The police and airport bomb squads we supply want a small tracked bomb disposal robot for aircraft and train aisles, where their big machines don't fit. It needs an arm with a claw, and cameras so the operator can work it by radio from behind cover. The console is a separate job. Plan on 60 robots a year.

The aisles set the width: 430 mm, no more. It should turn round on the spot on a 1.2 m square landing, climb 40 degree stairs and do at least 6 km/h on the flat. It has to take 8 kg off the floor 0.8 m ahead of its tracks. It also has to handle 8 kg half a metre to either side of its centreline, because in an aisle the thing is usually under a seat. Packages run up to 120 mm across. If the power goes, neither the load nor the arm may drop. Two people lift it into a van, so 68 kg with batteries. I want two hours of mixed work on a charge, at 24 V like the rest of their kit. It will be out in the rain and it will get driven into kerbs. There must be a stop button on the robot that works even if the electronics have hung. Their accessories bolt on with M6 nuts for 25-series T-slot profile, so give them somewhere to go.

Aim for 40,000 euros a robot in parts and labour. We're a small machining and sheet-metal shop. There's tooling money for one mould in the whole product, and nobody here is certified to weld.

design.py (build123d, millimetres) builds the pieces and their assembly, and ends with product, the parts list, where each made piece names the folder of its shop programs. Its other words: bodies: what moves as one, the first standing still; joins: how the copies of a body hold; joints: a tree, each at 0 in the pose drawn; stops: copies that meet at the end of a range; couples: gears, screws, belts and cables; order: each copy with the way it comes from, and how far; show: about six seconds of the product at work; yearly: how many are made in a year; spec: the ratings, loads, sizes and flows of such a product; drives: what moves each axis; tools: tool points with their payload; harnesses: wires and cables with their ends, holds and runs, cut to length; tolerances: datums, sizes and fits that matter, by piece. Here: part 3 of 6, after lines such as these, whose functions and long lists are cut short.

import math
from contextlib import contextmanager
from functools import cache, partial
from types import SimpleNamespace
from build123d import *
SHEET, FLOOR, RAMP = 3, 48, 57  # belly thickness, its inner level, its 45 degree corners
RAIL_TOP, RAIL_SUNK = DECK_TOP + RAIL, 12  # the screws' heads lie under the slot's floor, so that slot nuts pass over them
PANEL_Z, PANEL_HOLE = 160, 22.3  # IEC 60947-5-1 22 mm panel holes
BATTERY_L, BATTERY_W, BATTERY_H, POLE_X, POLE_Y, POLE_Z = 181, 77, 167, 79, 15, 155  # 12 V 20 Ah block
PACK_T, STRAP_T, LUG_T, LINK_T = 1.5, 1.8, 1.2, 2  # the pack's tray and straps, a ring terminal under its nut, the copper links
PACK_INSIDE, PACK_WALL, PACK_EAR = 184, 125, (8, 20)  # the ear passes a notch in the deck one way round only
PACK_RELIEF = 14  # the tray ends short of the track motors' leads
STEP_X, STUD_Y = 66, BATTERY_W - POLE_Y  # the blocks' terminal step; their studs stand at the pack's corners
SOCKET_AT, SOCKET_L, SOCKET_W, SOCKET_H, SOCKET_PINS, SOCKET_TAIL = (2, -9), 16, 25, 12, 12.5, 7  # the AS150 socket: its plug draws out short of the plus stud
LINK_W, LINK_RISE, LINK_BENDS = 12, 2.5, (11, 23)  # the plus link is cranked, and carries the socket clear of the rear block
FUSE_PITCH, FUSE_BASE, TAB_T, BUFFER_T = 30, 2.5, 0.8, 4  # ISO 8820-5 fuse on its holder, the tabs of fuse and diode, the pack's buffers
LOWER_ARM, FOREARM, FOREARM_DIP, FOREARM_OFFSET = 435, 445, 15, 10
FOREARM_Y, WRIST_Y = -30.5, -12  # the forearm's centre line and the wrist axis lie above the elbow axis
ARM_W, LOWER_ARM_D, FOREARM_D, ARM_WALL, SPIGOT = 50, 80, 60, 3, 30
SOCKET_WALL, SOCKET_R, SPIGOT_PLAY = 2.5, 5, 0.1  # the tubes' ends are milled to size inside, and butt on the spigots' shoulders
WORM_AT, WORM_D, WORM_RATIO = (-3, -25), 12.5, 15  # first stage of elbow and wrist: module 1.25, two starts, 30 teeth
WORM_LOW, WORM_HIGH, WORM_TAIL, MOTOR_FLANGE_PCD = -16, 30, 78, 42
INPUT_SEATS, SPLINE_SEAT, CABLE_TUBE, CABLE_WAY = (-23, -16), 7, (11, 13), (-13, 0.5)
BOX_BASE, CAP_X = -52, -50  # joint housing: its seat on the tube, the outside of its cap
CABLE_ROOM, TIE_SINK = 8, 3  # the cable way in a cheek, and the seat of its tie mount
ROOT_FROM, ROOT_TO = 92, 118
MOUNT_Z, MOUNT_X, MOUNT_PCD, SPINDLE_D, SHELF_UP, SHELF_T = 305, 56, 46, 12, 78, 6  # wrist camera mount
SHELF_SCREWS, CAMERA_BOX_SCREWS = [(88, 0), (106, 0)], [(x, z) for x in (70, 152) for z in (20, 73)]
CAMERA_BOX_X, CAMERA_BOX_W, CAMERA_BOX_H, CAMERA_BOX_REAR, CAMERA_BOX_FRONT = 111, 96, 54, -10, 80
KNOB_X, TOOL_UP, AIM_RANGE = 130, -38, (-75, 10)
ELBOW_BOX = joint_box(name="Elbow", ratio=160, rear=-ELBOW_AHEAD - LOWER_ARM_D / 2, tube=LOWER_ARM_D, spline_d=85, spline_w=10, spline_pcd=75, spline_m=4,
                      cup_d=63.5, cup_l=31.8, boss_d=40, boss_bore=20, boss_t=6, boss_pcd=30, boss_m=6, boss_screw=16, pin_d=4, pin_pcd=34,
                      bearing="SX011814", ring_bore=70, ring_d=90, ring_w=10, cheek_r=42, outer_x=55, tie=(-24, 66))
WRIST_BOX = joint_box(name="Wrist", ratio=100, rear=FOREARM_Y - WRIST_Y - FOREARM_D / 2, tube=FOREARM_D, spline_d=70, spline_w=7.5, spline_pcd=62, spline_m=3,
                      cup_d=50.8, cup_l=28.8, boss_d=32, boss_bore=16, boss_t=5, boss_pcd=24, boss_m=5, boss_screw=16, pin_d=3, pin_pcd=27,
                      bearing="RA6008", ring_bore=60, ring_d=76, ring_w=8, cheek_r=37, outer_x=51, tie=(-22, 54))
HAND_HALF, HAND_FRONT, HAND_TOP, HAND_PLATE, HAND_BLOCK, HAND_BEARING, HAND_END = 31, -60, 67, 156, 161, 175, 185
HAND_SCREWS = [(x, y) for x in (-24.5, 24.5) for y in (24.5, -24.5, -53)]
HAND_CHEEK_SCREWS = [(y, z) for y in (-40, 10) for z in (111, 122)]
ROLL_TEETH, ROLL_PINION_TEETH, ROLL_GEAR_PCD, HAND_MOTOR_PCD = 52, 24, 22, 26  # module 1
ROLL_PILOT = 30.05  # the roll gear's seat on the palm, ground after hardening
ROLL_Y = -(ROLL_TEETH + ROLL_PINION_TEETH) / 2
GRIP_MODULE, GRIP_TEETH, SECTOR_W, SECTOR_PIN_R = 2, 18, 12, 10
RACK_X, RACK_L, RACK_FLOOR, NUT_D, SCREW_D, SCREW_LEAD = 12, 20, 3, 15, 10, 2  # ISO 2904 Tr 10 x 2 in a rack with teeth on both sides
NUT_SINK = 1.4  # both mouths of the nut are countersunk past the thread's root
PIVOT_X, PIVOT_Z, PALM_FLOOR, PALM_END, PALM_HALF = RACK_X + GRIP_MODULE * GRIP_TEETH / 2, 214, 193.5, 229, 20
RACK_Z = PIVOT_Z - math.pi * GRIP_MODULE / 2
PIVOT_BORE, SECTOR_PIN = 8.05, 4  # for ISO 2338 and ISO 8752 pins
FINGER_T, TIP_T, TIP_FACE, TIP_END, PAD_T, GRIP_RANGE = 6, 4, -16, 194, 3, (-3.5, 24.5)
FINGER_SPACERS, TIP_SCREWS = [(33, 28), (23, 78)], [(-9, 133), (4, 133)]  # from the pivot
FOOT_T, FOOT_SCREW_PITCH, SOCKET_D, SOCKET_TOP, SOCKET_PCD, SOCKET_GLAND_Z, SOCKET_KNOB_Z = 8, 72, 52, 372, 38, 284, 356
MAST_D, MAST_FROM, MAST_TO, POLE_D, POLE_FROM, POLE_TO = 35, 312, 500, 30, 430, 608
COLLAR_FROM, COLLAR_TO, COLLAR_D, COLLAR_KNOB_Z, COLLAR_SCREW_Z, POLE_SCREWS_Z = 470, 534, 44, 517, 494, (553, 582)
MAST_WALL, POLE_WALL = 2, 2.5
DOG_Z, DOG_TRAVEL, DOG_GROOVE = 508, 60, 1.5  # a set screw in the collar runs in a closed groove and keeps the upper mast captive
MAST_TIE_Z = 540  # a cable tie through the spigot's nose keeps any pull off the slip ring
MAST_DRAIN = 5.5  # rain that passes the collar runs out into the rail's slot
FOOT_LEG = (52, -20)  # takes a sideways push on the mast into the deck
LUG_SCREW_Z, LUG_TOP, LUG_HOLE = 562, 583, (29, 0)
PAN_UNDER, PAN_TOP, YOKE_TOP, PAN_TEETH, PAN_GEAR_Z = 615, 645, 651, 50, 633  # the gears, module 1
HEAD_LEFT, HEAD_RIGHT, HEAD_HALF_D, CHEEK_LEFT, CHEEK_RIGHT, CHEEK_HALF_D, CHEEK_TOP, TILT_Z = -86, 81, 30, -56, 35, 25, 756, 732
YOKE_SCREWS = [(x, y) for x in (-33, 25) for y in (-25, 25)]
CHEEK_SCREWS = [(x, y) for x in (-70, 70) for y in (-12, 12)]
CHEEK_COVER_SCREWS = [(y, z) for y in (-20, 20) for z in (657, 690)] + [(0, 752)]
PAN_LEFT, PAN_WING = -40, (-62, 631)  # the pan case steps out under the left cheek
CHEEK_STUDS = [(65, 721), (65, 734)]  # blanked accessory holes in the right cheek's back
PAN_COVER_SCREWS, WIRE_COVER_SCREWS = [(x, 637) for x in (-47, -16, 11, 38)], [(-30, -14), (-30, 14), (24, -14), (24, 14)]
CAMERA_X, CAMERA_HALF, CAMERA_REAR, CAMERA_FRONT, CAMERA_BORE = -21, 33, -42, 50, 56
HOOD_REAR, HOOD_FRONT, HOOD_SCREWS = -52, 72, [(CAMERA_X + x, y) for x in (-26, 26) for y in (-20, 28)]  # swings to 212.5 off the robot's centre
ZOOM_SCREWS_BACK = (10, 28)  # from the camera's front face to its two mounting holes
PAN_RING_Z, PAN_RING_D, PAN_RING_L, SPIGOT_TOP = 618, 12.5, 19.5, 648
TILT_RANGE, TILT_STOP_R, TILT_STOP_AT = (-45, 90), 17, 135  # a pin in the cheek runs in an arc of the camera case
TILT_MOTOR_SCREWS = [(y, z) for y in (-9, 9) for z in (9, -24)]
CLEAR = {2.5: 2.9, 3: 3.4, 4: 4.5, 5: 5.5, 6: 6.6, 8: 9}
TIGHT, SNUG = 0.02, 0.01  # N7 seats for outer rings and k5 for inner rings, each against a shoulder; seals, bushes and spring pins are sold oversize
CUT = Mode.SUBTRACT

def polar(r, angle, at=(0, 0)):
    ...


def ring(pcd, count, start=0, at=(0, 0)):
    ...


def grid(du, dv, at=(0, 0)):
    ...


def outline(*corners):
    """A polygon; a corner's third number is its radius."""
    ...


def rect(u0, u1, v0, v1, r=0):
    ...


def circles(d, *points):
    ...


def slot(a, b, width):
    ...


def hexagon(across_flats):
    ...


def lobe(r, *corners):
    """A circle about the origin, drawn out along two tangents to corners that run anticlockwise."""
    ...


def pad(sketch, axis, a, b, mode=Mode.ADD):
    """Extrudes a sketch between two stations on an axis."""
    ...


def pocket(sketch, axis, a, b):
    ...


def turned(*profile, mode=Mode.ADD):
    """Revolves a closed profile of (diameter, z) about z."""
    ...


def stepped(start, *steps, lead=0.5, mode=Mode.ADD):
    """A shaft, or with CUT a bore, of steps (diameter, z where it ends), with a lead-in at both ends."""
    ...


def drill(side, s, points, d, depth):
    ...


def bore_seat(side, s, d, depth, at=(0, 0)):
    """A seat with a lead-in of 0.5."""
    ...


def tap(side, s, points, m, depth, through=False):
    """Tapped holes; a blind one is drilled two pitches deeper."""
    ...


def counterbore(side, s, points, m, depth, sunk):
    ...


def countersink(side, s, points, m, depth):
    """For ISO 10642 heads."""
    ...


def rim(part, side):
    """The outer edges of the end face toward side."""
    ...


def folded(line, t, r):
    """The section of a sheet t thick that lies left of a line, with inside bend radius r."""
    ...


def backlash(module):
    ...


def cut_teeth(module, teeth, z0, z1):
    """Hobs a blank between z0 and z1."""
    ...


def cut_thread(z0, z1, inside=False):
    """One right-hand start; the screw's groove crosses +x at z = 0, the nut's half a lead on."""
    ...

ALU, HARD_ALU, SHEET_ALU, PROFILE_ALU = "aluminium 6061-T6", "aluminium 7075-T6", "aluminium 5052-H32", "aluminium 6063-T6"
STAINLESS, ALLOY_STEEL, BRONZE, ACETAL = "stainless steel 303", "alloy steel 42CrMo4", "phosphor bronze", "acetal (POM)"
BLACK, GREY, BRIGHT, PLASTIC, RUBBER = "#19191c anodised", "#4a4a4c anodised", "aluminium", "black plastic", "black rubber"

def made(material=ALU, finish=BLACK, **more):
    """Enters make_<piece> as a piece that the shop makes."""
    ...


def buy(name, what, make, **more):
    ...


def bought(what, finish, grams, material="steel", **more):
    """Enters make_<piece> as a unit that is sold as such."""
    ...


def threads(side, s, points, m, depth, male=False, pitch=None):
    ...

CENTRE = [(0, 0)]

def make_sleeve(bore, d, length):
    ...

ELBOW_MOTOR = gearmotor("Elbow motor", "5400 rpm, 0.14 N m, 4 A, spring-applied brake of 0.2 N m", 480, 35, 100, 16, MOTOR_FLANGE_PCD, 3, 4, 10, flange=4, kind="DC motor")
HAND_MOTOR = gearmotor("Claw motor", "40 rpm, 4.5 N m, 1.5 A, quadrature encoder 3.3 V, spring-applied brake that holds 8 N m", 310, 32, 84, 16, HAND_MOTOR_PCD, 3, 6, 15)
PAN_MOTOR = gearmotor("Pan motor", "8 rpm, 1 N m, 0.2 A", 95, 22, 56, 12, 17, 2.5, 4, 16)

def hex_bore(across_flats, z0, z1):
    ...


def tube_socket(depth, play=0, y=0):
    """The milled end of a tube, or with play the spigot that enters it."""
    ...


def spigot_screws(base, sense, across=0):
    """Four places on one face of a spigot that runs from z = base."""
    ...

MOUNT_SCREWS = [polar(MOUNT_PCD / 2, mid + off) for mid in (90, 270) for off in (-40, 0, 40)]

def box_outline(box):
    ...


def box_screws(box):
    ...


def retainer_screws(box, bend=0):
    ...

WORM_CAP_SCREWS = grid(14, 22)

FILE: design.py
def joint_cap(box):
    rear, r, face = box.rear, box.r, -ARM_W / 2
    with BuildPart() as part:
        pad(outline((rear, r, 2), (rear, -14, 16), (-16, -42, 14), (16, -42, 14), (r, -14, 16), (r, r, 14)), "X", CAP_X, face)
        chamfer(rim(part, "-X"), 1)
        pad(box_outline(box), "X", face - 3, face)
        pocket(outline((rear + 11, r - 4, 6.5), (rear + 11, -17, 6.5), (-14, -38, 6.5), (14, -38, 6.5), (r - 4, -12, 6.5), (r - 4, r - 23, 6.5), (r - 23, r - 4, 6.5)), "X", CAP_X + 2.5, face)
        counterbore("-X", CAP_X, box_screws(box), 4, face - CAP_X, face - 3 - CAP_X)
    return part.part


@made()
def make_elbow_cap():
    return joint_cap(ELBOW_BOX)


@made()
def make_wrist_cap():
    return joint_cap(WRIST_BOX)


def worm_cap(box):
    reach = box.r - WORM_HIGH - 5.1  # leaves the deep groove bearings 0.1 of end float
    with BuildPart() as part:
        pad(rect(-13, 13, -21, 21, 5), "Z", 0, SHEET)
        pad(circles(16.95), "Z", -reach, 0)
        drill("-Z", -reach, CENTRE, 13, 3)
        countersink("+Z", SHEET, WORM_CAP_SCREWS, 4, SHEET)
    return part.part


@made()
def make_elbow_worm_cap():
    return worm_cap(ELBOW_BOX)


@made()
def make_wrist_worm_cap():
    return worm_cap(WRIST_BOX)


WORM_SET = "worm reducer set, 25 mm centres, 15 to 1, 6 N m, hardened and ground worm shaft, throated bronze wheel"
INPUT_KEY = (3, 3, 22)


def hex_socket(across_flats, z):
    """Broached from the end at z, with chip room behind it."""
    pocket(hexagon(across_flats), "Z", z, z + 1.5 * across_flats)
    pocket(circles(across_flats + 0.2), "Z", z, z + 1.5 * across_flats + 3)


def input_keyway(z0, z1):
    pocket(rect(0, 11.4, -INPUT_KEY[0] / 2, INPUT_KEY[0] / 2), "Z", z0, z1)


@bought(WORM_SET, "bright steel", 55, "alloy steel")
def make_arm_worm():
    with BuildPart() as part:
        stepped(-WORM_TAIL, (7.9, WORM_LOW - 6), (8 + SNUG / 2, WORM_LOW), (9.5, -10), (WORM_D, 10), (9.5, WORM_HIGH), (7 + SNUG / 2, WORM_HIGH + 5.5))
        hex_socket(ELBOW_MOTOR["shaft"], -WORM_TAIL)
    return part.part


@bought(WORM_SET, "bronze", 80, "bronze")
def make_arm_worm_wheel():
    start, mid = INPUT_SEATS[1] + 7, WORM_AT[0]
    with BuildPart() as part:
        turned((20, start), (23.6, start), (23.6, mid - 5), (42, mid - 5), (42, mid + 5), (28, mid + 5), (28, SPLINE_SEAT), (20, SPLINE_SEAT))
        with Locations((0, 0, mid)):
            Torus(-WORM_AT[1], WORM_D / 2 + 0.1, mode=CUT)
        input_keyway(start, SPLINE_SEAT)
    return part.part


@made(STAINLESS, "stainless steel")
def make_input_sleeve():  # carries the worm wheel and the wave generator
    left, end = INPUT_SEATS[0], SPLINE_SEAT + ELBOW_BOX.spline_w
    with BuildPart() as part:
        stepped(left - 2.7, (20 + SNUG, left - 1.3), (19, left), (20 + SNUG, INPUT_SEATS[1] + 7), (19.99, end), (25, end + 2), lead=0.3)
        Hole(7)
        pocket(slot((0, -5), (0, 14), INPUT_KEY[0]), "X", 8.2, 11)
    return part.part


def make_joint_spline(box):
    with BuildPart() as part:
        stepped(SPLINE_SEAT, (box.spline_d, SPLINE_SEAT + box.spline_w))
        Hole(box.cup_d / 2 + 0.3)
        drill("-Z", SPLINE_SEAT, ring(box.spline_pcd, 12, 15), CLEAR[box.spline_m], box.spline_w)
    return part.part


def make_joint_cup(box):
    d, end, boss = box.cup_d, box.cup_x, box.boss_d
    with BuildPart() as part:
        turned((box.boss_bore, end), (boss, end), (boss, end - 1), (d - 6, end - 1), (d, end - 4), (d, SPLINE_SEAT), (d - 2, SPLINE_SEAT), (d - 2, end - 4.4), (d - 7, end - 2), (boss, end - 2),
               (boss, end - box.boss_t), (box.boss_bore, end - box.boss_t))
        drill("+Z", end, ring(box.boss_pcd, 8, 22.5), CLEAR[box.boss_m], box.boss_t)
        drill("+Z", end, ring(box.pin_pcd, 4), box.pin_d, box.boss_t)
    return part.part


def make_joint_generator(box):
    d, top, hub = box.cup_d - 2.2, SPLINE_SEAT + box.spline_w - 0.5, SPLINE_SEAT + ELBOW_BOX.spline_w
    with BuildPart() as part:
        turned((20, SPLINE_SEAT), (d, SPLINE_SEAT), (d, top), (28, top), (28, hub), (20, hub))
        input_keyway(SPLINE_SEAT, hub)
    return part.part


for sizes, rating, weights in ((ELBOW_BOX, "25, 160 to 1, 87 N m at 2000 rpm, 140 N m average, 229 N m peak", (190, 85, 145)),
                               (WRIST_BOX, "20, 100 to 1, 52 N m at 2000 rpm, 64 N m average, 107 N m peak", (105, 60, 95))):
    for (member, shape, metal), weight in zip((("circular spline", make_joint_spline, "cast iron"), ("flexspline", make_joint_cup, "alloy steel"), ("wave generator", make_joint_generator, "bearing steel")), weights):
        buy(f"{sizes.name} {member}", "strain wave reducer, high-torque cup component set " + rating, partial(shape, sizes), finish="bright steel", grams=weight, material=metal)


def joint_shaft(box):
    """Centres the cup on the cheek, leads the cables through the gears, and turns the encoder's ring."""
    (bore, d), end = CABLE_TUBE, box.cup_x + 3
    with BuildPart() as part:
        stepped(-31, (d - 0.04, box.clamp_x), (box.boss_d + 1, box.cup_x - box.boss_t), (box.boss_bore - 0.01, end), lead=0.2)
        turned((0, -31), (bore + 0.8, -31), (bore, -30), (bore, end - 6), (box.boss_bore - 2, end), (0, end), mode=CUT)
        drill("-Z", box.clamp_x, ring(box.boss_pcd, 8, 22.5), CLEAR[box.boss_m], box.boss_screw)
    return part.part


@made(ALLOY_STEEL, "zinc steel")
def make_joint_shaft():
    return joint_shaft(ELBOW_BOX)


@made(ALLOY_STEEL, "zinc steel")
def make_wrist_shaft():
    return joint_shaft(WRIST_BOX)


@made(finish=BRIGHT)
def make_encoder_hub():
    return make_sleeve(CABLE_TUBE[1], 20, 3)


def cheek_hub(box):
    """The sleeve for the output bearing, the seat of the cup inside it, and the room in which the cables turn."""
    pad(circles(box.ring_bore + 6), "X", box.retainer_x, box.cheek_x)
    pad(circles(box.ring_bore + SNUG), "X", box.sleeve_x, box.retainer_x)
    pocket(circles(box.ring_bore + 1) - circles(box.ring_bore - 1.8), "X", box.ring_x - 1.5, box.ring_x)
    drill("-X", box.sleeve_x, CENTRE, box.cup_d + 1.5, box.cup_x - box.sleeve_x)
    drill("-X", box.cup_x, CENTRE, box.boss_bore, box.outer_x - box.cup_x)
    drill("+X", box.outer_x, CENTRE, 2 * box.cheek_r - 16, CABLE_ROOM)
    tap("+X", box.web_x, ring(box.boss_pcd, 8, 22.5), box.boss_m, box.web_x - box.cup_x, True)
    drill("-X", box.cup_x, ring(box.pin_pcd, 4), box.pin_d, box.boss_t + 0.5)  # blind: the joint shaft's flange shuts the pins in
    drill("+X", box.outer_x, [box.tie], 18, CABLE_ROOM + TIE_SINK)


def access_holes(box, points, d=7.5):
    """Holes in the cheek, under its cover, through which the retainer's screws are reached."""
    drill("+X", box.outer_x, points, d, box.outer_x - box.cheek_x)


ELBOW_BEND, WRIST_BEND = -90 - FOREARM_DIP, FOREARM_DIP - 90
ROOT_COVER_SCREWS = [polar(ELBOW_BOX.cheek_r - 4, a) for a in (10, 200, 285)] + [(FOREARM_Y + y, ROOT_TO - 7) for y in (-23, 23)]

HAND_COVER_SCREWS = [polar(WRIST_BOX.cheek_r - 4, a) for a in (10, 190, 275)] + [(-48, 100), (17, 100)]


def root_outline():
    return lobe(ELBOW_BOX.cheek_r, (FOREARM_Y + FOREARM_D / 2, ROOT_TO), (FOREARM_Y - FOREARM_D / 2, ROOT_TO), (FOREARM_Y - FOREARM_D / 2, 40, 40))


@made()
def make_forearm_root():
    box, left, turn, screws = ELBOW_BOX, FOREARM_OFFSET - ARM_W / 2, (ROOT_FROM + ROOT_TO) / 2, retainer_screws(ELBOW_BOX, ELBOW_BEND)
    with BuildPart() as part:
        pad(root_outline(), "X", box.cheek_x, box.outer_x)
        pad(rect(FOREARM_Y - FOREARM_D / 2, FOREARM_Y + FOREARM_D / 2, ROOT_FROM, ROOT_TO), "X", left, box.cheek_x)
        pad(Pos(FOREARM_OFFSET, 0) * tube_socket(FOREARM_D, SPIGOT_PLAY, FOREARM_Y), "Z", ROOT_TO, ROOT_TO + SPIGOT)
        cheek_hub(box)
        access_holes(box, [screws[-1], screws[0]])
        access_holes(box, [screws[1]], 16)
        pocket(outline((6, 20), (-2, 52, 8), (-16, 84, 8), (-16, ROOT_TO - 4, 6.5), (-45, ROOT_TO - 4, 6.5), (-45, 58, 8), (-22, 44, 6), (-16, 14)), "X", box.web_x, box.outer_x)  # cable way
        pocket(rect(-45, -16, ROOT_FROM + 4, ROOT_TO - 4, 6.5), "X", FOREARM_OFFSET - 12, box.outer_x)
        pocket(rect(FOREARM_OFFSET - 12, FOREARM_OFFSET + 12, FOREARM_Y - 22, FOREARM_Y + 22, 6.5), "Z", turn, ROOT_TO + SPIGOT)
        tap("+X", box.outer_x, ROOT_COVER_SCREWS, 3, 7)
        tap("+X", FOREARM_OFFSET + ARM_W / 2, spigot_screws(ROOT_TO, 1, FOREARM_Y), 5, ARM_W, True)
    return part.part


@made(SHEET_ALU)
def make_root_cover():
    with BuildPart() as part:
        pad(root_outline(), "X", ELBOW_BOX.outer_x, ELBOW_BOX.outer_x + 2)
        drill("-X", ELBOW_BOX.outer_x, ROOT_COVER_SCREWS, CLEAR[3], 2)
    return part.part


# ================================================================ Wrist camera. Its frame: x outward, y up, z toward the elbow.
MOUNT_UP, BRACKET_T, BRACKET_POST, AIM_PIN = -FOREARM_Y, 20, 24, 3.5
AIM_STOP = polar((BRACKET_T + AIM_PIN) / 2 / math.cos(math.radians(AIM_RANGE[1] - AIM_RANGE[0]) / 2), 90 + sum(AIM_RANGE) / 2)  # the bracket's flank meets it at both ends


@made(finish=BRIGHT)
def make_mount_boss():
    """The bracket tilts on its spindle, and the upper knob clamps it to the shoulder."""
    length, end = MOUNT_X - ARM_W / 2, KNOB_X - 1 - ARM_W / 2
    with BuildPart() as part:
        stepped(0, (55, 5), (38, length), (SPINDLE_D - 0.05, end))
        drill("-Z", 0, CENTRE, 24, length - 7)
        drill("-Z", 0, MOUNT_SCREWS, CLEAR[3], 5)
        tap("+Z", end, CENTRE, 6, 12)
        drill("+Z", length, [AIM_STOP], AIM_PIN, length)
    return part.part


@made()
def make_camera_bracket():
    post, low = MOUNT_X + BRACKET_POST, TOOL_UP
    with BuildPart() as part:
        pad(outline((MOUNT_X, SHELF_UP), (MOUNT_X, -28, 6), (post, -28, 8), (KNOB_X - 24, low - 11, 4), (KNOB_X, low - 11, 2), (KNOB_X, low + 11, 2), (KNOB_X - 18, low + 11, 8), (post, -10, 7),
                    (post, 6, 7), (KNOB_X, 6, 2), (KNOB_X, SHELF_UP)), "Z", -BRACKET_T / 2, BRACKET_T / 2)
        pocket(rect(post, KNOB_X - 10, 13, SHELF_UP - 11, 7), "Z", -BRACKET_T / 2, BRACKET_T / 2)
        drill("+X", KNOB_X, [(MOUNT_UP, 0)], SPINDLE_D, KNOB_X - MOUNT_X)
        drill("+Z", BRACKET_T / 2, [(KNOB_X - 14, low)], 12.2, BRACKET_T)  # the lower knob clamps a tool's 12 mm shank in it
        tap("+X", KNOB_X, [(low, 0)], 6, 12, True)
        tap("+Y", SHELF_UP, SHELF_SCREWS, 4, 7.5)
    return part.part


@made("brass C360", "brass", threads=threads("+Z", -2, CENTRE, 6, 10, True))
def make_brass_knob():
    with BuildPart() as part:
        stepped(-12, (6, -2), (4.6, 0), (14, 6), (24, 18), (19, 24), (24, 34), lead=0.8)
    return part.part


@made(finish=BRIGHT)
def make_camera_shelf():
    with BuildPart() as part:
        pad(rect(MOUNT_X, MOUNT_X + 134, -CAMERA_BOX_FRONT, 2 - CAMERA_BOX_REAR, 4), "Y", SHELF_UP, SHELF_UP + SHELF_T)
        countersink("+Y", SHELF_UP + SHELF_T, SHELF_SCREWS, 4, SHELF_T)
        drill("-Y", SHELF_UP, [(x, -z) for x, z in CAMERA_BOX_SCREWS], CLEAR[4], SHELF_T)
    return part.part


BOX_EYE_UP = SHELF_UP + SHELF_T + 30


@made(finish=GREY)
def make_wrist_camera_box():
    base, half = SHELF_UP + SHELF_T, CAMERA_BOX_W / 2
    with BuildPart() as part:
        pad(rect(CAMERA_BOX_X - half, CAMERA_BOX_X + half, -CAMERA_BOX_FRONT, -CAMERA_BOX_REAR, 3), "Y", base, base + CAMERA_BOX_H)
        chamfer(rim(part, "+Y"), 1)
        pocket(rect(CAMERA_BOX_X - half + 12, CAMERA_BOX_X + half - 12, 3 - CAMERA_BOX_FRONT, -CAMERA_BOX_REAR - 5, 8.5), "Y", base, base + CAMERA_BOX_H - 3)
        pocket(rect(CAMERA_BOX_X - half + 3, CAMERA_BOX_X + half - 3, -66, -28, 8.5), "Y", base, base + CAMERA_BOX_H - 3)
        tap("-Y", base, [(x, -z) for x, z in CAMERA_BOX_SCREWS], 4, 8)
        drill("-Z", -CAMERA_BOX_FRONT, [(CAMERA_BOX_X, BOX_EYE_UP)], PANEL_HOLE, 3)
        tap("+Z", -CAMERA_BOX_REAR, [(CAMERA_BOX_X, BOX_EYE_UP)], 12, 5, True)
    return part.part


# ================================================================ Hand and claw
def hand_cheek_outline(end):
    return lobe(WRIST_BOX.cheek_r, (22, HAND_TOP), (22, end, 4), (-53, end, 4), (-53, HAND_TOP))


def hand_window():
    return rect(-47, 12, HAND_TOP + 4, HAND_TOP + 27, 6.5)


@made()
def make_hand_cheek():
    box = WRIST_BOX
    with BuildPart() as part:
        pad(rect(-53, 22, HAND_TOP, 129, 4), "X", HAND_HALF, HAND_HALF + 7)
        pad(hand_cheek_outline(105), "X", box.cheek_x, box.outer_x)
        cheek_hub(box)
        pocket(outline((0, 14), (-13, 38, 5), (-12, 48, 5), (12, 58, 8), (12, HAND_TOP + 27, 6.5), (-47, HAND_TOP + 27, 6.5), (-47, HAND_TOP, 8), (-17, 10)), "X", box.web_x, box.outer_x)  # cable way
        access_holes(box, [retainer_screws(box, WRIST_BEND)[k] for k in (-1, 0, 1)])
        pocket(hand_window(), "X", HAND_HALF, box.web_x)
        drill("+X", HAND_HALF + 7, HAND_CHEEK_SCREWS, CLEAR[5], 7)
        tap("+X", box.outer_x, HAND_COVER_SCREWS, 3, 7)
    return part.part


@made(SHEET_ALU)
def make_hand_cheek_cover():
    with BuildPart() as part:
        pad(hand_cheek_outline(105), "X", WRIST_BOX.outer_x, WRIST_BOX.outer_x + 2)
        drill("-X", WRIST_BOX.outer_x, HAND_COVER_SCREWS, CLEAR[3], 2)
    return part.part


def hand_outline():
    return rect(-HAND_HALF, HAND_HALF, HAND_FRONT, HAND_HALF, 7)


@made()
def make_roll_housing():
    with BuildPart() as part:
        pad(hand_outline(), "Z", HAND_TOP, HAND_PLATE)
        chamfer(rim(part, "-Z"), 1)
        pocket(rect(-19.5, 19.5, HAND_FRONT + 3, HAND_HALF - 3, 8.5), "Z", HAND_TOP + 3, HAND_PLATE)
        pocket(rect(3 - HAND_HALF, 0, -19, 19, 8.5), "Z", HAND_TOP + 3, HAND_PLATE)
        pocket(hand_window(), "X", 19, HAND_HALF)
        tap("+Z", HAND_PLATE, HAND_SCREWS, 4, 10)
        tap("+X", HAND_HALF, HAND_CHEEK_SCREWS, 5, 12, True)
    return part.part


HAND_MOTORS = [(0, 0), (0, ROLL_Y)]
HAND_MOTOR_SCREWS = [p for at in HAND_MOTORS for p in ring(HAND_MOTOR_PCD, 4, 45, at)]


@made()
def make_claw_motor_plate():
    with BuildPart() as part:
        pad(hand_outline(), "Z", HAND_PLATE, HAND_BLOCK)
        drill("+Z", HAND_BLOCK, HAND_MOTORS, HAND_MOTOR["boss"] + 0.1, 5)
        countersink("+Z", HAND_BLOCK, HAND_MOTOR_SCREWS, 3, 5)
        drill("+Z", HAND_BLOCK, HAND_SCREWS, CLEAR[4], 5)
    return part.part


@made()
def make_roll_bearing_block():
    with BuildPart() as part:
        pad(hand_outline(), "Z", HAND_BLOCK, HAND_END)
        drill("-Z", HAND_BLOCK, CENTRE, ROLL_TEETH + 4, 11)
        drill("-Z", HAND_BLOCK, [(0, ROLL_Y)], ROLL_PINION_TEETH + 5, 11)
        bore_seat("+Z", HAND_END, 55 - TIGHT, HAND_END - HAND_BEARING)
        drill("+Z", HAND_END, CENTRE, 47, 14)
        drill("+Z", HAND_END, HAND_SCREWS, CLEAR[4], HAND_END - HAND_BLOCK)
    return part.part


@made(SHEET_ALU)
def make_bearing_retainer():
    with BuildPart() as part:
        pad(hand_outline(), "Z", HAND_END, HAND_END + SHEET)
        drill("-Z", HAND_END, CENTRE, 46, SHEET)
        drill("-Z", HAND_END, HAND_SCREWS, CLEAR[4], SHEET)
    return part.part


@made("steel C45", "blackened steel")
def make_roll_gear(teeth=True, bore=ROLL_PILOT):  # its teeth are hardened like the pinion's: 905 MPa on the flanks at the rated torque
    low = HAND_BLOCK + 1
    with BuildPart() as part:
        turned((13, low), (ROLL_TEETH + 2, low), (ROLL_TEETH + 2, low + 8), (38, low + 8, 1), (38, HAND_BEARING), (bore, HAND_BEARING), (bore, HAND_BEARING - 3), (13, HAND_BEARING - 3))
        counterbore("-Z", low, ring(ROLL_GEAR_PCD, 6), 3, 10, 3.5)
        if teeth:
            cut_teeth(1, ROLL_TEETH, low, low + 8)
    return part.part


@made("steel C45", "blackened steel")
def make_roll_pinion(teeth=True):
    with BuildPart() as part:
        stepped(0, (14, 3), (ROLL_PINION_TEETH + 2, 12), (14, 13.3), lead=0)
        hex_bore(HAND_MOTOR["shaft"], 0, 14)
        if teeth:
            cut_teeth(1, ROLL_PINION_TEETH, 3, 12)
    return part.part


FINGER_FLOAT = 0.7  # end play of a finger in the palm: it takes two plates at the top of their stock thickness
PALM_GAP = (SECTOR_W + FINGER_FLOAT) / 2 + FINGER_T
NOSE_T, THRUST_W, NOSE_SCREWS, PIVOT_LOCKS = 12, 5.75, grid(15, PALM_GAP + PALM_HALF), grid(2 * PIVOT_X, 0, (0, (PALM_GAP + PALM_HALF) / 2))


@made()
def make_palm():
    base, wide = HAND_END + 6, PIVOT_X + 10
    with BuildPart() as part:
        pad(rect(-wide, wide, -PALM_HALF, PALM_HALF, 3), "Z", base, PALM_END)
        pocket(rect(-wide, wide, -PALM_GAP, PALM_GAP), "Z", PALM_FLOOR, PALM_END)
        stepped(HAND_BEARING - 2.8, (30 + SNUG, HAND_END), (39, base), lead=0)
        drill("+Z", PALM_FLOOR, CENTRE, 14, 22)
        drill("+Y", PALM_HALF, grid(2 * PIVOT_X, 0, (0, PIVOT_Z)), 8, 2 * PALM_HALF)
        tap("-Z", HAND_BEARING - 2.8, ring(ROLL_GEAR_PCD, 6), 3, 6.5)
        tap("+Z", PALM_END, NOSE_SCREWS, 4, 11)
        tap("+Z", PALM_END, PIVOT_LOCKS, 4, PALM_END - PIVOT_Z, True)
    return part.part


@made(HARD_ALU)
def make_palm_nose():
    """Bears the screw's thrust: 3.9 kN at the rated grip."""
    with BuildPart() as part:
        pad(rect(-12.5, 12.5, -PALM_HALF, PALM_HALF, 3), "Z", 0, NOSE_T)
        Hole(4)
        drill("-Z", 0, CENTRE, 19.2, THRUST_W)
        drill("-Z", 0, NOSE_SCREWS, CLEAR[4], NOSE_T)
    return part.part


THRUST_BEARING = "axial needle bearing AXK 0619 with hardened washers, 15 kN static"
buy("Thrust washer", THRUST_BEARING, partial(make_sleeve, 6, 19, 2.75), finish="steel", material="bearing steel")
buy("Thrust cage", THRUST_BEARING, partial(make_sleeve, 6.2, 19, THRUST_W - 2.75), finish="steel", material="bearing steel")
buy("Plain bush 6", "composite bush 6 x 8 x 6", partial(make_sleeve, 6, 8, 6), finish="bronze", material="bronze")
SCREW_TAIL, SCREW_COLLAR, SCREW_FROM, SCREW_TO = (z - RACK_Z for z in (HAND_BLOCK + 1.5, PALM_FLOOR + 1.1, PALM_FLOOR + 7, PALM_END))


@made(ALLOY_STEEL, "blackened steel")
def make_grip_screw(thread=True):
    with BuildPart() as part:
        pad(circles(SCREW_D), "Z", SCREW_FROM, SCREW_TO)
        if thread:
            cut_thread(SCREW_FROM - SCREW_LEAD, SCREW_TO + SCREW_LEAD)
        stepped(SCREW_TAIL, (11.96, SCREW_COLLAR), (14, SCREW_COLLAR + 2), (7.3, SCREW_TO), (5.97, SCREW_TO + NOSE_T - 0.5))
        hex_socket(HAND_MOTOR["shaft"], SCREW_TAIL)
    return part.part


@made(BRONZE, "bronze")
def make_grip_nut(thread=True):
    with BuildPart() as part:
        stepped(RACK_FLOOR - RACK_L / 2, (NUT_D + 0.03, RACK_L / 2))
        stepped(RACK_FLOOR - RACK_L / 2, (SCREW_D - SCREW_LEAD + 0.1, RACK_L / 2), lead=NUT_SINK, mode=CUT)
        if thread:
            cut_thread(-RACK_L / 2, RACK_L / 2 + SCREW_LEAD, inside=True)
    return part.part


@made(ALLOY_STEEL, "blackened steel")
def make_grip_rack(teeth=True, bore=NUT_D):  # slides between the palm's cheeks
    pitch, flank, tip = math.pi * GRIP_MODULE, GRIP_MODULE * math.tan(math.radians(20)), RACK_X + GRIP_MODULE
    half, root = pitch / 4 + backlash(GRIP_MODULE) / 2, RACK_X - 1.25 * GRIP_MODULE
    with BuildPart() as part:
        pad(rect(-tip, tip, 0.05 - PALM_GAP, PALM_GAP - 0.05), "Z", -RACK_L / 2, RACK_L / 2)
        Hole(SCREW_D / 2 + 0.25)
        drill("+Z", RACK_L / 2, CENTRE, bore, RACK_L - RACK_FLOOR)
        tap("+Y", PALM_GAP, CENTRE, 4, PALM_GAP, True)
        for sense in (-1, 1) if teeth else ():
            for z in (pitch * (k - 1.5) for k in range(4)):
                pocket(outline((sense * root, z - half + 1.25 * flank), (sense * tip, z - half - flank), (sense * tip, z + half + flank), (sense * root, z + half - 1.25 * flank)), "Y", -PALM_GAP, PALM_GAP)
    return part.part


@made(ALLOY_STEEL, "blackened steel")
def make_finger_gear(teeth=True, bore=PIVOT_BORE):  # 1.9 kN on hardened teeth at the rated grip: 260 MPa at the root
    with BuildPart() as part:
        stepped(-SECTOR_W / 2, (GRIP_MODULE * (GRIP_TEETH + 2), SECTOR_W / 2), lead=0)
        Hole(bore / 2)
        drill("+Z", SECTOR_W / 2, ring(2 * SECTOR_PIN_R, 2), SECTOR_PIN, SECTOR_W)
        if teeth:
            cut_teeth(GRIP_MODULE, GRIP_TEETH, -SECTOR_W / 2, SECTOR_W / 2)
    return part.part


@made()
def make_finger_plate():
    """x outward from the pivot, y along the claw."""
    with BuildPart() as part:
        pad(lobe(15, (52, 24, 16), (37, 82, 80), (11, 128, 20), (11, 140, 2), (TIP_FACE, 140, 2), (TIP_FACE, 124, 6), (6, 82, 80), (15, 40, 26)), "Z", 0, FINGER_T)
        Hole(PIVOT_BORE / 2)
        drill("-Z", 0, ring(2 * SECTOR_PIN_R, 2), SECTOR_PIN, FINGER_T)
        drill("-Z", 0, FINGER_SPACERS + TIP_SCREWS, CLEAR[4], FINGER_T)
        for a, b, width in (((19, 7), (35, 19), 6), ((32, 42), (27, 65), 8), ((17, 91), (3, 118), 8)):
            pocket(slot(a, b, width), "Z", 0, FINGER_T)
    return part.part


@made("stainless steel 304", "stainless steel")
def make_fingertip():
    serrations = [(TIP_FACE + 1.2 * (k % 2), TIP_END - 2 - 3 * k) for k in range(13)]
    with BuildPart() as part:
        pad(outline((TIP_FACE, 125, 2), (12, 125, 2), (12, 141, 3), (3, 153, 12), (-7, TIP_END, 2), (TIP_FACE + 1, TIP_END), *serrations), "Z", 0, TIP_T)
        drill("-Z", 0, TIP_SCREWS, CLEAR[4], TIP_T)
    return part.part


PAD_BACK, PAD_FROM = TIP_FACE + 1, 126


@made()
def make_pad_carrier():  # between the finger plates
    with BuildPart() as part:
        pad(outline((PAD_BACK, PAD_FROM), (10, PAD_FROM, 2), (10, 140, 3), (0, 152, 12), (-9, TIP_END, 2), (PAD_BACK, TIP_END)), "Z", -SECTOR_W / 2, SECTOR_W / 2)
        drill("-Z", -SECTOR_W / 2, TIP_SCREWS, CLEAR[4], SECTOR_W)
    return part.part


@made("rubber NBR", RUBBER)
def make_finger_pad():
    """Stands 2 proud of the steel tips."""
    with BuildPart() as part:
        pad(rect(PAD_FROM, TIP_END, -SECTOR_W / 2, SECTOR_W / 2, 1), "X", PAD_BACK - PAD_T, PAD_BACK)
    return part.part


# ================================================================ Mast
FOOT_TOP = RAIL_TOP + FOOT_T


@made()
def make_mast_foot():
    with BuildPart() as part:
        pad(outline((-22, -45, 10), (22, -45, 10), (63, -31, 9), (63, -10, 9), (22, 45, 10), (-22, 45, 10)), "Z", RAIL_TOP, FOOT_TOP)
        drill("+Z", FOOT_TOP, grid(0, FOOT_SCREW_PITCH) + [FOOT_LEG], CLEAR[6], FOOT_T)
        drill("+Z", FOOT_TOP, CENTRE, MAST_DRAIN, FOOT_T)
        countersink("-Z", RAIL_TOP, ring(SOCKET_PCD, 4, 45), 5, FOOT_T)
    return part.part


@made()
def make_mast_base():
    with BuildPart() as part:
        stepped(FOOT_TOP, (SOCKET_D, SOCKET_TOP), lead=2)
        stepped(FOOT_TOP, (27, MAST_FROM), (MAST_D + 0.2, SOCKET_TOP), mode=CUT)
        tap("-Z", FOOT_TOP, ring(SOCKET_PCD, 4, 45), 5, 10)
        tap("+X", SOCKET_D / 2, [(0, SOCKET_KNOB_Z)], 6, SOCKET_D, True)
        tap("+X", SOCKET_D / 2, [(0, SOCKET_GLAND_Z)], 12, 16, True)
    return part.part


@made()
def make_lower_mast():
    return make_sleeve(MAST_D - 2 * MAST_WALL, MAST_D, MAST_TO - MAST_FROM)


@made()
def make_mast_collar():
    with BuildPart() as part:
        stepped(COLLAR_FROM, (COLLAR_D, MAST_TO + 4), (COLLAR_D - 2, COLLAR_TO), lead=1.5)
        stepped(COLLAR_FROM, (MAST_D + 0.2, MAST_TO), (POLE_D + 0.2, COLLAR_TO), mode=CUT)
        tap("-X", -COLLAR_D / 2, [(0, COLLAR_KNOB_Z)], 6, 9, True)
        for side in ("-X", "-Y"):
            tap(side, -COLLAR_D / 2, [(0, COLLAR_SCREW_Z)], 4, 6, True)
        tap("+Y", COLLAR_D / 2, [(0, DOG_Z)], 4, 8, True)
    return part.part


@made()
def make_upper_mast():
    with BuildPart() as part:
        turned((POLE_D - 2 * POLE_WALL, POLE_FROM), (POLE_D, POLE_FROM), (POLE_D, POLE_TO), (POLE_D - 2 * POLE_WALL, POLE_TO))
        drill("-Y", -POLE_D / 2, [(0, z) for z in POLE_SCREWS_Z], CLEAR[5], 5)
        drill("+X", POLE_D / 2, [(0, LUG_SCREW_Z)], CLEAR[5], 5)
        pocket(slot((0, DOG_Z - DOG_TRAVEL + 0.5), (0, DOG_Z + 1), 5), "Y", POLE_D / 2 - DOG_GROOVE, POLE_D)
    return part.part


@bought("wing screw M6 x 16, plastic grip", PLASTIC, 14, "PA6", threads=threads("+Z", 0, CENTRE, 6, 16, True))
def make_wing_screw():
    with BuildPart() as part:
        stepped(-16, (6, 0), (13, 12))
        pad(outline((-7, 6), (7, 6), (17, 12, 2), (17, 20, 4), (-17, 20, 4), (-17, 12, 2)), "X", -4, 4)
    return part.part


@made(HARD_ALU)
def make_pan_spigot():
    low = POLE_SCREWS_Z[0] - 8
    with BuildPart() as part:
        stepped(MAST_TIE_Z - 5, (18, low), (POLE_D - 2 * POLE_WALL - 0.2, POLE_TO), (POLE_D, PAN_UNDER - 2), (23, PAN_UNDER), (20 + SNUG, SPIGOT_TOP))
        stepped(MAST_TIE_Z - 5, (11, PAN_RING_Z), (PAN_RING_D + 0.1, SPIGOT_TOP), lead=1.5, mode=CUT)
        drill("-Y", -POLE_D / 2, [(0, MAST_TIE_Z)], 3.5, POLE_D)
        tap("-Y", -POLE_D / 2, [(0, z) for z in POLE_SCREWS_Z], 5, 11, True)
        tap("+X", POLE_D / 2, [(0, LUG_SCREW_Z)], 5, 11, True)
    return part.part


PAN_RING = "capsule slip ring 12.5 mm, 8 x 2 A"


@bought(PAN_RING, PLASTIC, 7, "PA6")
def make_pan_slip_ring():
    with BuildPart() as part:
        stepped(0, (PAN_RING_D, PAN_RING_L), lead=0)
        drill("+Z", PAN_RING_L, CENTRE, 6.5, 16)
    return part.part


@bought(PAN_RING, "brass", 2, "brass")
def make_pan_slip_ring_rotor():
    with BuildPart() as part:
        stepped(PAN_RING_L - 16, (6.4, PAN_RING_L + 4))
    return part.part


@made("PVC", "grey plastic")
def make_rotor_sleeve():  # turns the slip ring's rotor with the yoke
    low = PAN_RING_Z + PAN_RING_L + 0.5
    with BuildPart() as part:
        stepped(low, (11.5, SPIGOT_TOP + 0.5), (31.9, YOKE_TOP), lead=0.3)
        stepped(low, (6.5, low + 3), (9, YOKE_TOP), mode=CUT)
    return part.part


PAN_SET_Z = (11, 9)  # set screws of the gear on the mast and of the one on the motor


@made("brass C360", "brass")
def make_pan_gear(teeth=True):
    with BuildPart() as part:
        stepped(-4, (23, 0), (PAN_TEETH + 2, 6), (30, SPIGOT_TOP - PAN_GEAR_Z), lead=0)
        Hole(10.02)
        tap("+X", 15, [(0, PAN_SET_Z[0])], 3, 6, True)
        if teeth:
            cut_teeth(1, PAN_TEETH, 0, 6)
    return part.part


@made(ALU, BRIGHT)
def make_pan_pinion(teeth=True):
    with BuildPart() as part:
        stepped(0, (PAN_TEETH + 2, 6), (14, 11.8), lead=0)
        hex_bore(PAN_MOTOR["shaft"], 0, 12)
        tap("+Y", 7, [(0, PAN_SET_Z[1])], 3, 6, True)
        if teeth:
            cut_teeth(1, PAN_TEETH, 0, 6)
    return part.part


@made()
def make_pan_case():
    with BuildPart() as part:
        for left, under in ((PAN_LEFT, PAN_UNDER), PAN_WING):
            pad(rect(left, HEAD_RIGHT + 2, -HEAD_HALF_D, HEAD_HALF_D, 4), "Z", under, PAN_TOP)
        pocket(circles(PAN_TEETH + 4, (0, 0), (PAN_TEETH, 0)), "Z", PAN_GEAR_Z - 2, PAN_TOP)
        bore_seat("-Z", PAN_UNDER, 32 - TIGHT, 14)
        drill("-Z", PAN_UNDER, CENTRE, 28, 16)
        pocket(rect(24, 76, -15, 25, 8.5), "Z", PAN_UNDER, PAN_UNDER + 13)
        tap("+Z", PAN_TOP, YOKE_SCREWS, 4, 8)
        tap("-Y", -HEAD_HALF_D, PAN_COVER_SCREWS, 4, 12, True)
        drill("-Y", -HEAD_HALF_D, [(0, PAN_GEAR_Z + 4)], 7, 4)  # grease port
    return part.part


@made(SHEET_ALU)
def make_grease_cover():
    with BuildPart() as part:
        pad(outline((PAN_LEFT, PAN_UNDER + 2, 2), (56, PAN_UNDER + 2, 2), (56, PAN_TOP - 1, 2), (PAN_WING[0] + 2, PAN_TOP - 1, 2), (PAN_WING[0] + 2, PAN_WING[1] + 3, 2)), "Y", -HEAD_HALF_D - 2, -HEAD_HALF_D)
        drill("+Y", -HEAD_HALF_D, PAN_COVER_SCREWS, CLEAR[4], 2)
    return part.part


@made()
def make_yoke_plate():
    t, motor = YOKE_TOP - PAN_TOP, (PAN_TEETH, 0)
    with BuildPart() as part:
        pad(rect(HEAD_LEFT - 2, HEAD_RIGHT + 2, -HEAD_HALF_D, HEAD_HALF_D, 4), "Z", PAN_TOP, YOKE_TOP)
        drill("-Z", PAN_TOP, CENTRE, 32, t)
        drill("-Z", PAN_TOP, [motor], PAN_MOTOR["boss"] + 0.1, t)
        drill("-Z", PAN_TOP, ring(PAN_MOTOR["pcd"], 4, 45, motor), CLEAR[2.5], t)
        drill("-Z", PAN_TOP, [motor], 24, 3)
        countersink("-Z", PAN_TOP, CHEEK_SCREWS, 4, t)
        drill("-Z", PAN_TOP, YOKE_SCREWS, CLEAR[4], t)
        tap("-Z", PAN_TOP, WIRE_COVER_SCREWS, 3, t, True)
    return part.part


@made()
def make_wire_cover():
    top = YOKE_TOP + 11
    with BuildPart() as part:
        pad(rect(CHEEK_LEFT + 0.3, CHEEK_RIGHT - 0.3, -20, 20, 2), "Z", YOKE_TOP, top)
        chamfer(rim(part, "+Z"), 1)
        pocket(rect(CHEEK_LEFT, CHEEK_RIGHT, -9, 9), "Z", YOKE_TOP, top - 2)
        counterbore("+Z", top, WIRE_COVER_SCREWS, 3, 11, 4)
    return part.part


def cheek_outline():
    return outline((-CHEEK_HALF_D, YOKE_TOP), (CHEEK_HALF_D, YOKE_TOP), (CHEEK_HALF_D, CHEEK_TOP, 12), (-CHEEK_HALF_D, CHEEK_TOP, 12))


def yoke_cheek(inner, outer):
    sense = 1 if outer > 0 else -1
    side = "+X" if sense > 0 else "-X"
    pad(cheek_outline(), "X", inner, outer)
    pocket(rect(-17, 17, YOKE_TOP + 9, CHEEK_TOP - 8, 5.5), "X", inner + 3 * sense, outer)
    tap(side, outer, CHEEK_COVER_SCREWS, 3, 7)
    tap("-Z", YOKE_TOP, [p for p in CHEEK_SCREWS if p[0] * sense > 0], 4, 12, True)


@made()
def make_left_cheek():
    with BuildPart() as part:
        yoke_cheek(CHEEK_LEFT, HEAD_LEFT)
        drill("+X", CHEEK_LEFT, [(0, TILT_Z)], 9, 3)
        countersink("+X", CHEEK_LEFT, [(y, TILT_Z + z) for y, z in TILT_MOTOR_SCREWS], 3, 3)
        pocket(slot((CHEEK_LEFT + 10, 0), (CHEEK_LEFT - 18, 0), 12), "Z", YOKE_TOP, YOKE_TOP + 10)  # cable way
    return part.part


@made()
def make_right_cheek():
    with BuildPart() as part:
        yoke_cheek(CHEEK_RIGHT, HEAD_RIGHT)
        pad(rect(-17, 17, TILT_Z - 24, CHEEK_TOP - 8), "X", CHEEK_RIGHT, CHEEK_RIGHT + 7)  # bearing boss
        pocket(rect(-17, 17, YOKE_TOP + 9, TILT_Z - 16, 5.5), "X", CHEEK_RIGHT + 3, CHEEK_RIGHT + 7)
        bore_seat("-X", CHEEK_RIGHT, 24 - TIGHT, 5, (0, TILT_Z))
        drill("-X", CHEEK_RIGHT, [(0, TILT_Z)], 21, 7)
        tap("-Y", -CHEEK_HALF_D, CHEEK_STUDS, 4, 8, True)
        drill("-X", CHEEK_RIGHT, [polar(TILT_STOP_R, TILT_STOP_AT, (0, TILT_Z))], 4, 5)
        pocket(rect(CHEEK_RIGHT - 10, PAN_TEETH + 13, -16.5, 16.5, 6.5), "Z", YOKE_TOP, YOKE_TOP + 10)  # way for the pan motor and the cables
    return part.part


@made(SHEET_ALU)
def make_cheek_cover():
    with BuildPart() as part:
        pad(cheek_outline(), "X", 0, 2)
        drill("-X", 0, CHEEK_COVER_SCREWS, CLEAR[3], 2)
    return part.part


TILT_MOTOR = "worm gear motor 24 V 5 rpm, 1.5 N m, 0.2 A, 46 x 32, shaft 6 mm"


@bought(TILT_MOTOR, "zinc steel", 160, threads=threads("+X", 0, TILT_MOTOR_SCREWS, 3, 7))
def make_tilt_motor():
    with BuildPart() as part:
        pad(rect(-16, 16, -31, 15, 5), "X", -22, 0)
        pad(circles(24, (-12.5, 0)), "Z", -60, -31)
        tap("+X", 0, TILT_MOTOR_SCREWS, 3, 7, True)
        drill("+X", 0, CENTRE, 6.1, 18)
    return part.part


@bought(TILT_MOTOR, "steel", 8)
def make_tilt_motor_shaft():
    with BuildPart() as part:
        stepped(-18, (5.98, 15))
        pocket(rect(-4, 4, 2.5, 4), "Z", 4, 15)
    return part.part


# The camera's frame: origin on the tilt axis above the mast, y along its view.
CAMERA_SIDE = CHEEK_RIGHT - 2
ZOOM_SCREWS, ZOOM_HOLES = [(CAMERA_X, CAMERA_FRONT - back) for back in ZOOM_SCREWS_BACK], [(0, -back) for back in ZOOM_SCREWS_BACK]

@made()
def make_zoom_camera_case():
    left, right, eye = CAMERA_X - CAMERA_HALF, CAMERA_X + CAMERA_HALF, [(CAMERA_X, 0)]
    with BuildSketch() as stop_groove:
        with BuildLine(mode=Mode.PRIVATE):
            arc = CenterArc((0, 0), TILT_STOP_R, TILT_STOP_AT - TILT_RANGE[1], TILT_RANGE[1] - TILT_RANGE[0])
        SlotArc(arc, 5)
    with BuildPart() as part:
        pad(outline((left, CAMERA_HALF), (left, -CAMERA_HALF, 8), (right, -CAMERA_HALF, 8), (right, CAMERA_HALF)), "Y", CAMERA_REAR, CAMERA_FRONT)
        pad(outline((right - 9, 31), (right, 31), (right, 22, 8.5), (CAMERA_SIDE, 22), (CAMERA_SIDE, -16), (right, -16, 8.5), (right, -25), (right - 9, -25)), "Y", CAMERA_REAR, 20)
        bore_seat("+Y", CAMERA_FRONT, CAMERA_BORE, 38, eye[0])
        drill("-Y", CAMERA_REAR, eye, 44, CAMERA_FRONT - CAMERA_REAR)
        drill("+X", CAMERA_SIDE, CENTRE, 15, 10)
        pocket(stop_groove.sketch, "X", CAMERA_SIDE - 3.5, CAMERA_SIDE)
        drill("+X", CAMERA_SIDE, CENTRE, 10.5, 36)
        drill("-X", left, CENTRE, 6, 13)
        tap("+Z", CAMERA_HALF, [(left + 6, 0)], 4, CAMERA_HALF, True)
        drill("+Z", CAMERA_HALF, [(left + 6, 0)], CLEAR[4], 20)
        tap("+Z", CAMERA_HALF, HOOD_SCREWS, 3, 6)
        countersink("+Z", CAMERA_HALF, ZOOM_SCREWS, 3, 6)
        for side, y in (("+Y", CAMERA_FRONT), ("-Y", CAMERA_REAR)):
            tap(side, y, grid(END_CAP_SQUARE, END_CAP_SQUARE, eye[0]), 3, 6)
    return part.part


END_CAP_SQUARE = 53


def end_cap(d, length):
    pad(rect(-CAMERA_HALF, CAMERA_HALF, -CAMERA_HALF, CAMERA_HALF, 8), "Z", 0, 3)
    pad(circles(d), "Z", 3, length)
    drill("-Z", 0, grid(END_CAP_SQUARE, END_CAP_SQUARE), CLEAR[3], 3)


@made()
def make_camera_rear_cap():
    with BuildPart() as part:
        end_cap(62, 20)
        chamfer(rim(part, "+Z"), 2)
        pocket(circles(5, *ring(64, 20)), "Z", 3, 20)
        drill("-Z", 0, CENTRE, 54, 16)
        drill("+Z", 20, CENTRE, 48, 1.5)
    return part.part


@made()
def make_camera_bezel():
    with BuildPart() as part:
        end_cap(58, 9)
        chamfer(rim(part, "+Z"), 1)
        drill("-Z", 0, CENTRE, 46.2, 3)
        Hole(20)
    return part.part


@bought("optical window 46 x 3", "clear", 12, "glass")
def make_camera_window():
    with BuildPart() as part:
        pad(circles(46), "Z", 0, 3)
    return part.part


@bought("zoom block camera 10x, 12 V 0.3 A, composite video, two M3 mounting inserts", PLASTIC, 110, "ABS", threads=threads("-Y", -CAMERA_BORE / 2, ZOOM_HOLES, 3, 6))
def make_zoom_camera():
    with BuildPart() as part:
        turned((0, -44), (36, -44), (36, -38), (CAMERA_BORE - 0.1, -38), (CAMERA_BORE - 0.1, 0), (32, 0), (28, -4), (0, -4))
        tap("-Y", -CAMERA_BORE / 2, ZOOM_HOLES, 3, 6, True)
    return part.part


@made(STAINLESS, "stainless steel")
def make_tilt_trunnion():
    with BuildPart() as part:
        stepped(-9, (15.03, 0), (17.5, 2), (15 + SNUG, 8))
        stepped(-9, (10, 8), lead=0.8, mode=CUT)
    return part.part


@made(SHEET_ALU, GREY)
def make_camera_hood():
    with BuildPart() as part:
        pad(rect(CAMERA_X - CAMERA_HALF - 1, CAMERA_X + CAMERA_HALF + 1, HOOD_REAR, HOOD_FRONT, 2), "Z", CAMERA_HALF, CAMERA_HALF + SHEET)
        countersink("+Z", CAMERA_HALF + SHEET, HOOD_SCREWS, 3, SHEET)
    return part.part


@made()
def make_mast_lug():
    """Seat for a fixed camera or a lamp; it stands on the collar when the mast is down."""
    with BuildPart() as part:
        pad(outline((9, -11), (40, -11, 10), (40, 11, 10), (9, 11)), "Z", COLLAR_TO, LUG_TOP)
        pocket(circles(POLE_D), "Z", COLLAR_TO, LUG_TOP)
        counterbore("+X", 40, [(0, LUG_SCREW_Z)], 5, 30, 13)
        tap("+Z", LUG_TOP, [LUG_HOLE], 6, 10)
    return part.part


# ================================================================ Electrics
def make_panel_unit(behind, *front):
    """A unit for a 22 mm panel hole: its threaded barrel, and the steps in front of the panel."""
    with BuildPart() as part:
        stepped(-behind, (20, -12), (22, 0), *front, lead=1)
    return part.part


for unit, what, colour, weight, shape in (
        ("Driving camera", "sealed panel camera with LED lamp ring, 12 V 0.2 A, M22", PLASTIC, 60, (26, (34, 12), (16, 15))),
        ("Speaker", "sealed amplified panel speaker with microphone, 12 V 3 W, M22", PLASTIC, 80, (18, (54, 16), (44, 18))),
        ("Stop button", "emergency stop button, latching, 1 NC contact, 24 V 3 A, 22 mm", "red plastic", 45, (36, (30, 10), (20, 16), (40, 28))),
        ("Main switch", "key switch, 24 V 5 A, 22 mm", "nickel", 55, (36, (29, 8), (18, 14)))):
    buy(unit, what, partial(make_panel_unit, *shape), finish=colour, grams=weight, material="PA6", threads=threads("+Z", 0, CENTRE, 22, 12, True))

POLES = grid(2 * POLE_X, 0, (0, BATTERY_W / 2 - POLE_Y))


@bought("sealed lead-acid battery 12 V 20 Ah, M5 studs", "dark grey plastic", 6000, "ABS", threads=threads("+Z", POLE_Z + 10, POLES, 5, 10, True))
def make_battery():
    with BuildPart() as part:
        pad(rect(-BATTERY_L / 2, BATTERY_L / 2, -BATTERY_W / 2, BATTERY_W / 2, 3), "Z", 0, BATTERY_H)
        chamfer(rim(part, "-Z"), 2)
        for sense in (-1, 1):
            pocket(rect(sense * STEP_X, sense * BATTERY_L, -BATTERY_W, BATTERY_W), "Z", POLE_Z, BATTERY_H)
        pad(circles(5, *POLES), "Z", POLE_Z, POLE_Z + 10)
    return part.part


PACK_LINE = [(PACK_INSIDE / 2, PACK_WALL), (PACK_INSIDE / 2, PACK_T), (-PACK_INSIDE / 2, PACK_T), (-PACK_INSIDE / 2, PACK_WALL / 2)]


@made(SHEET_ALU, BRIGHT)
def make_battery_tray():
    with BuildPart() as part:
        pad(folded(PACK_LINE, PACK_T, PACK_T), "Y", PACK_RELIEF - BATTERY_W, BATTERY_W)
        pad(rect(BATTERY_W, BATTERY_W + PACK_EAR[0], PACK_WALL - PACK_EAR[1], PACK_WALL), "X", PACK_INSIDE / 2, PACK_INSIDE / 2 + PACK_T)
    return part.part


@bought("polyester webbing strap 25 mm, hook and loop, with lifting loop", "black fabric", 22, "fabric")
def make_battery_strap():
    top = PACK_T + BATTERY_H
    with BuildPart() as part:
        pad(rect(-BATTERY_W - STRAP_T, BATTERY_W + STRAP_T, -STRAP_T, top + STRAP_T, STRAP_T), "X", -12.5, 12.5)
        pad(rect(-50, 50, top, top + 5.5, 2.5), "X", -12.5, 12.5)
        pocket(rect(-48.5, 48.5, top + STRAP_T, top + 4, 1), "X", -12.5, 12.5)
        pocket(rect(-BATTERY_W, BATTERY_W, 0, top), "X", -12.5, 12.5)
    return part.part


@made("rubber NBR", RUBBER)
def make_battery_buffer():  # leaves the pack 1 mm between the bulkheads; cut from thinner sheet for blocks over size
    with BuildPart() as part:
        pad(rect(-15, 15, 3, BATTERY_H - 1, 3), "Y", BATTERY_W / 2, BATTERY_W / 2 + BUFFER_T)
    return part.part


LINK_LINE = [(SOCKET_AT[1] - SOCKET_TAIL, LINK_RISE), (LINK_BENDS[0], LINK_RISE), (LINK_BENDS[1], 0), (STUD_Y + 6, 0)]


@made("copper", "red paint")
def make_plus_link():  # lies on the front block alone; powder-coated between its two ends
    rear, mouth = SOCKET_AT[1] + 4, SOCKET_AT[1] + SOCKET_L  # the socket's seat ends short of its minus tail
    with BuildPart() as part:
        pad(folded(LINK_LINE, LINK_T, LINK_T), "X", -LINK_W, 0)
        pad(outline((0, rear), (11, rear, 2), (11, mouth, 2), (0, mouth)), "Z", LINK_RISE, LINK_RISE + LINK_T)
        pad(outline((0, STUD_Y - 6), (6, STUD_Y - 6, 5), (6, STUD_Y + 6, 5), (0, STUD_Y + 6)), "Z", 0, LINK_T)
        drill("-Z", 0, [(0, STUD_Y)], CLEAR[5], LINK_T)
    return part.part


@bought("AS150 socket, two-pole, shrouded and keyed, with angled solder tails, 90 A", "yellow plastic", 16, "PA6")
def make_pack_socket():
    with BuildPart() as part:
        pad(rect(-SOCKET_W / 2, SOCKET_W / 2, 0, SOCKET_H, 2), "Y", 0, SOCKET_L)
        for x in (-SOCKET_PINS / 2, SOCKET_PINS / 2):
            pad(rect(x - SOCKET_TAIL / 2, x + SOCKET_TAIL / 2, 0, SOCKET_TAIL, 1), "Y", -SOCKET_TAIL, 0)
    return part.part
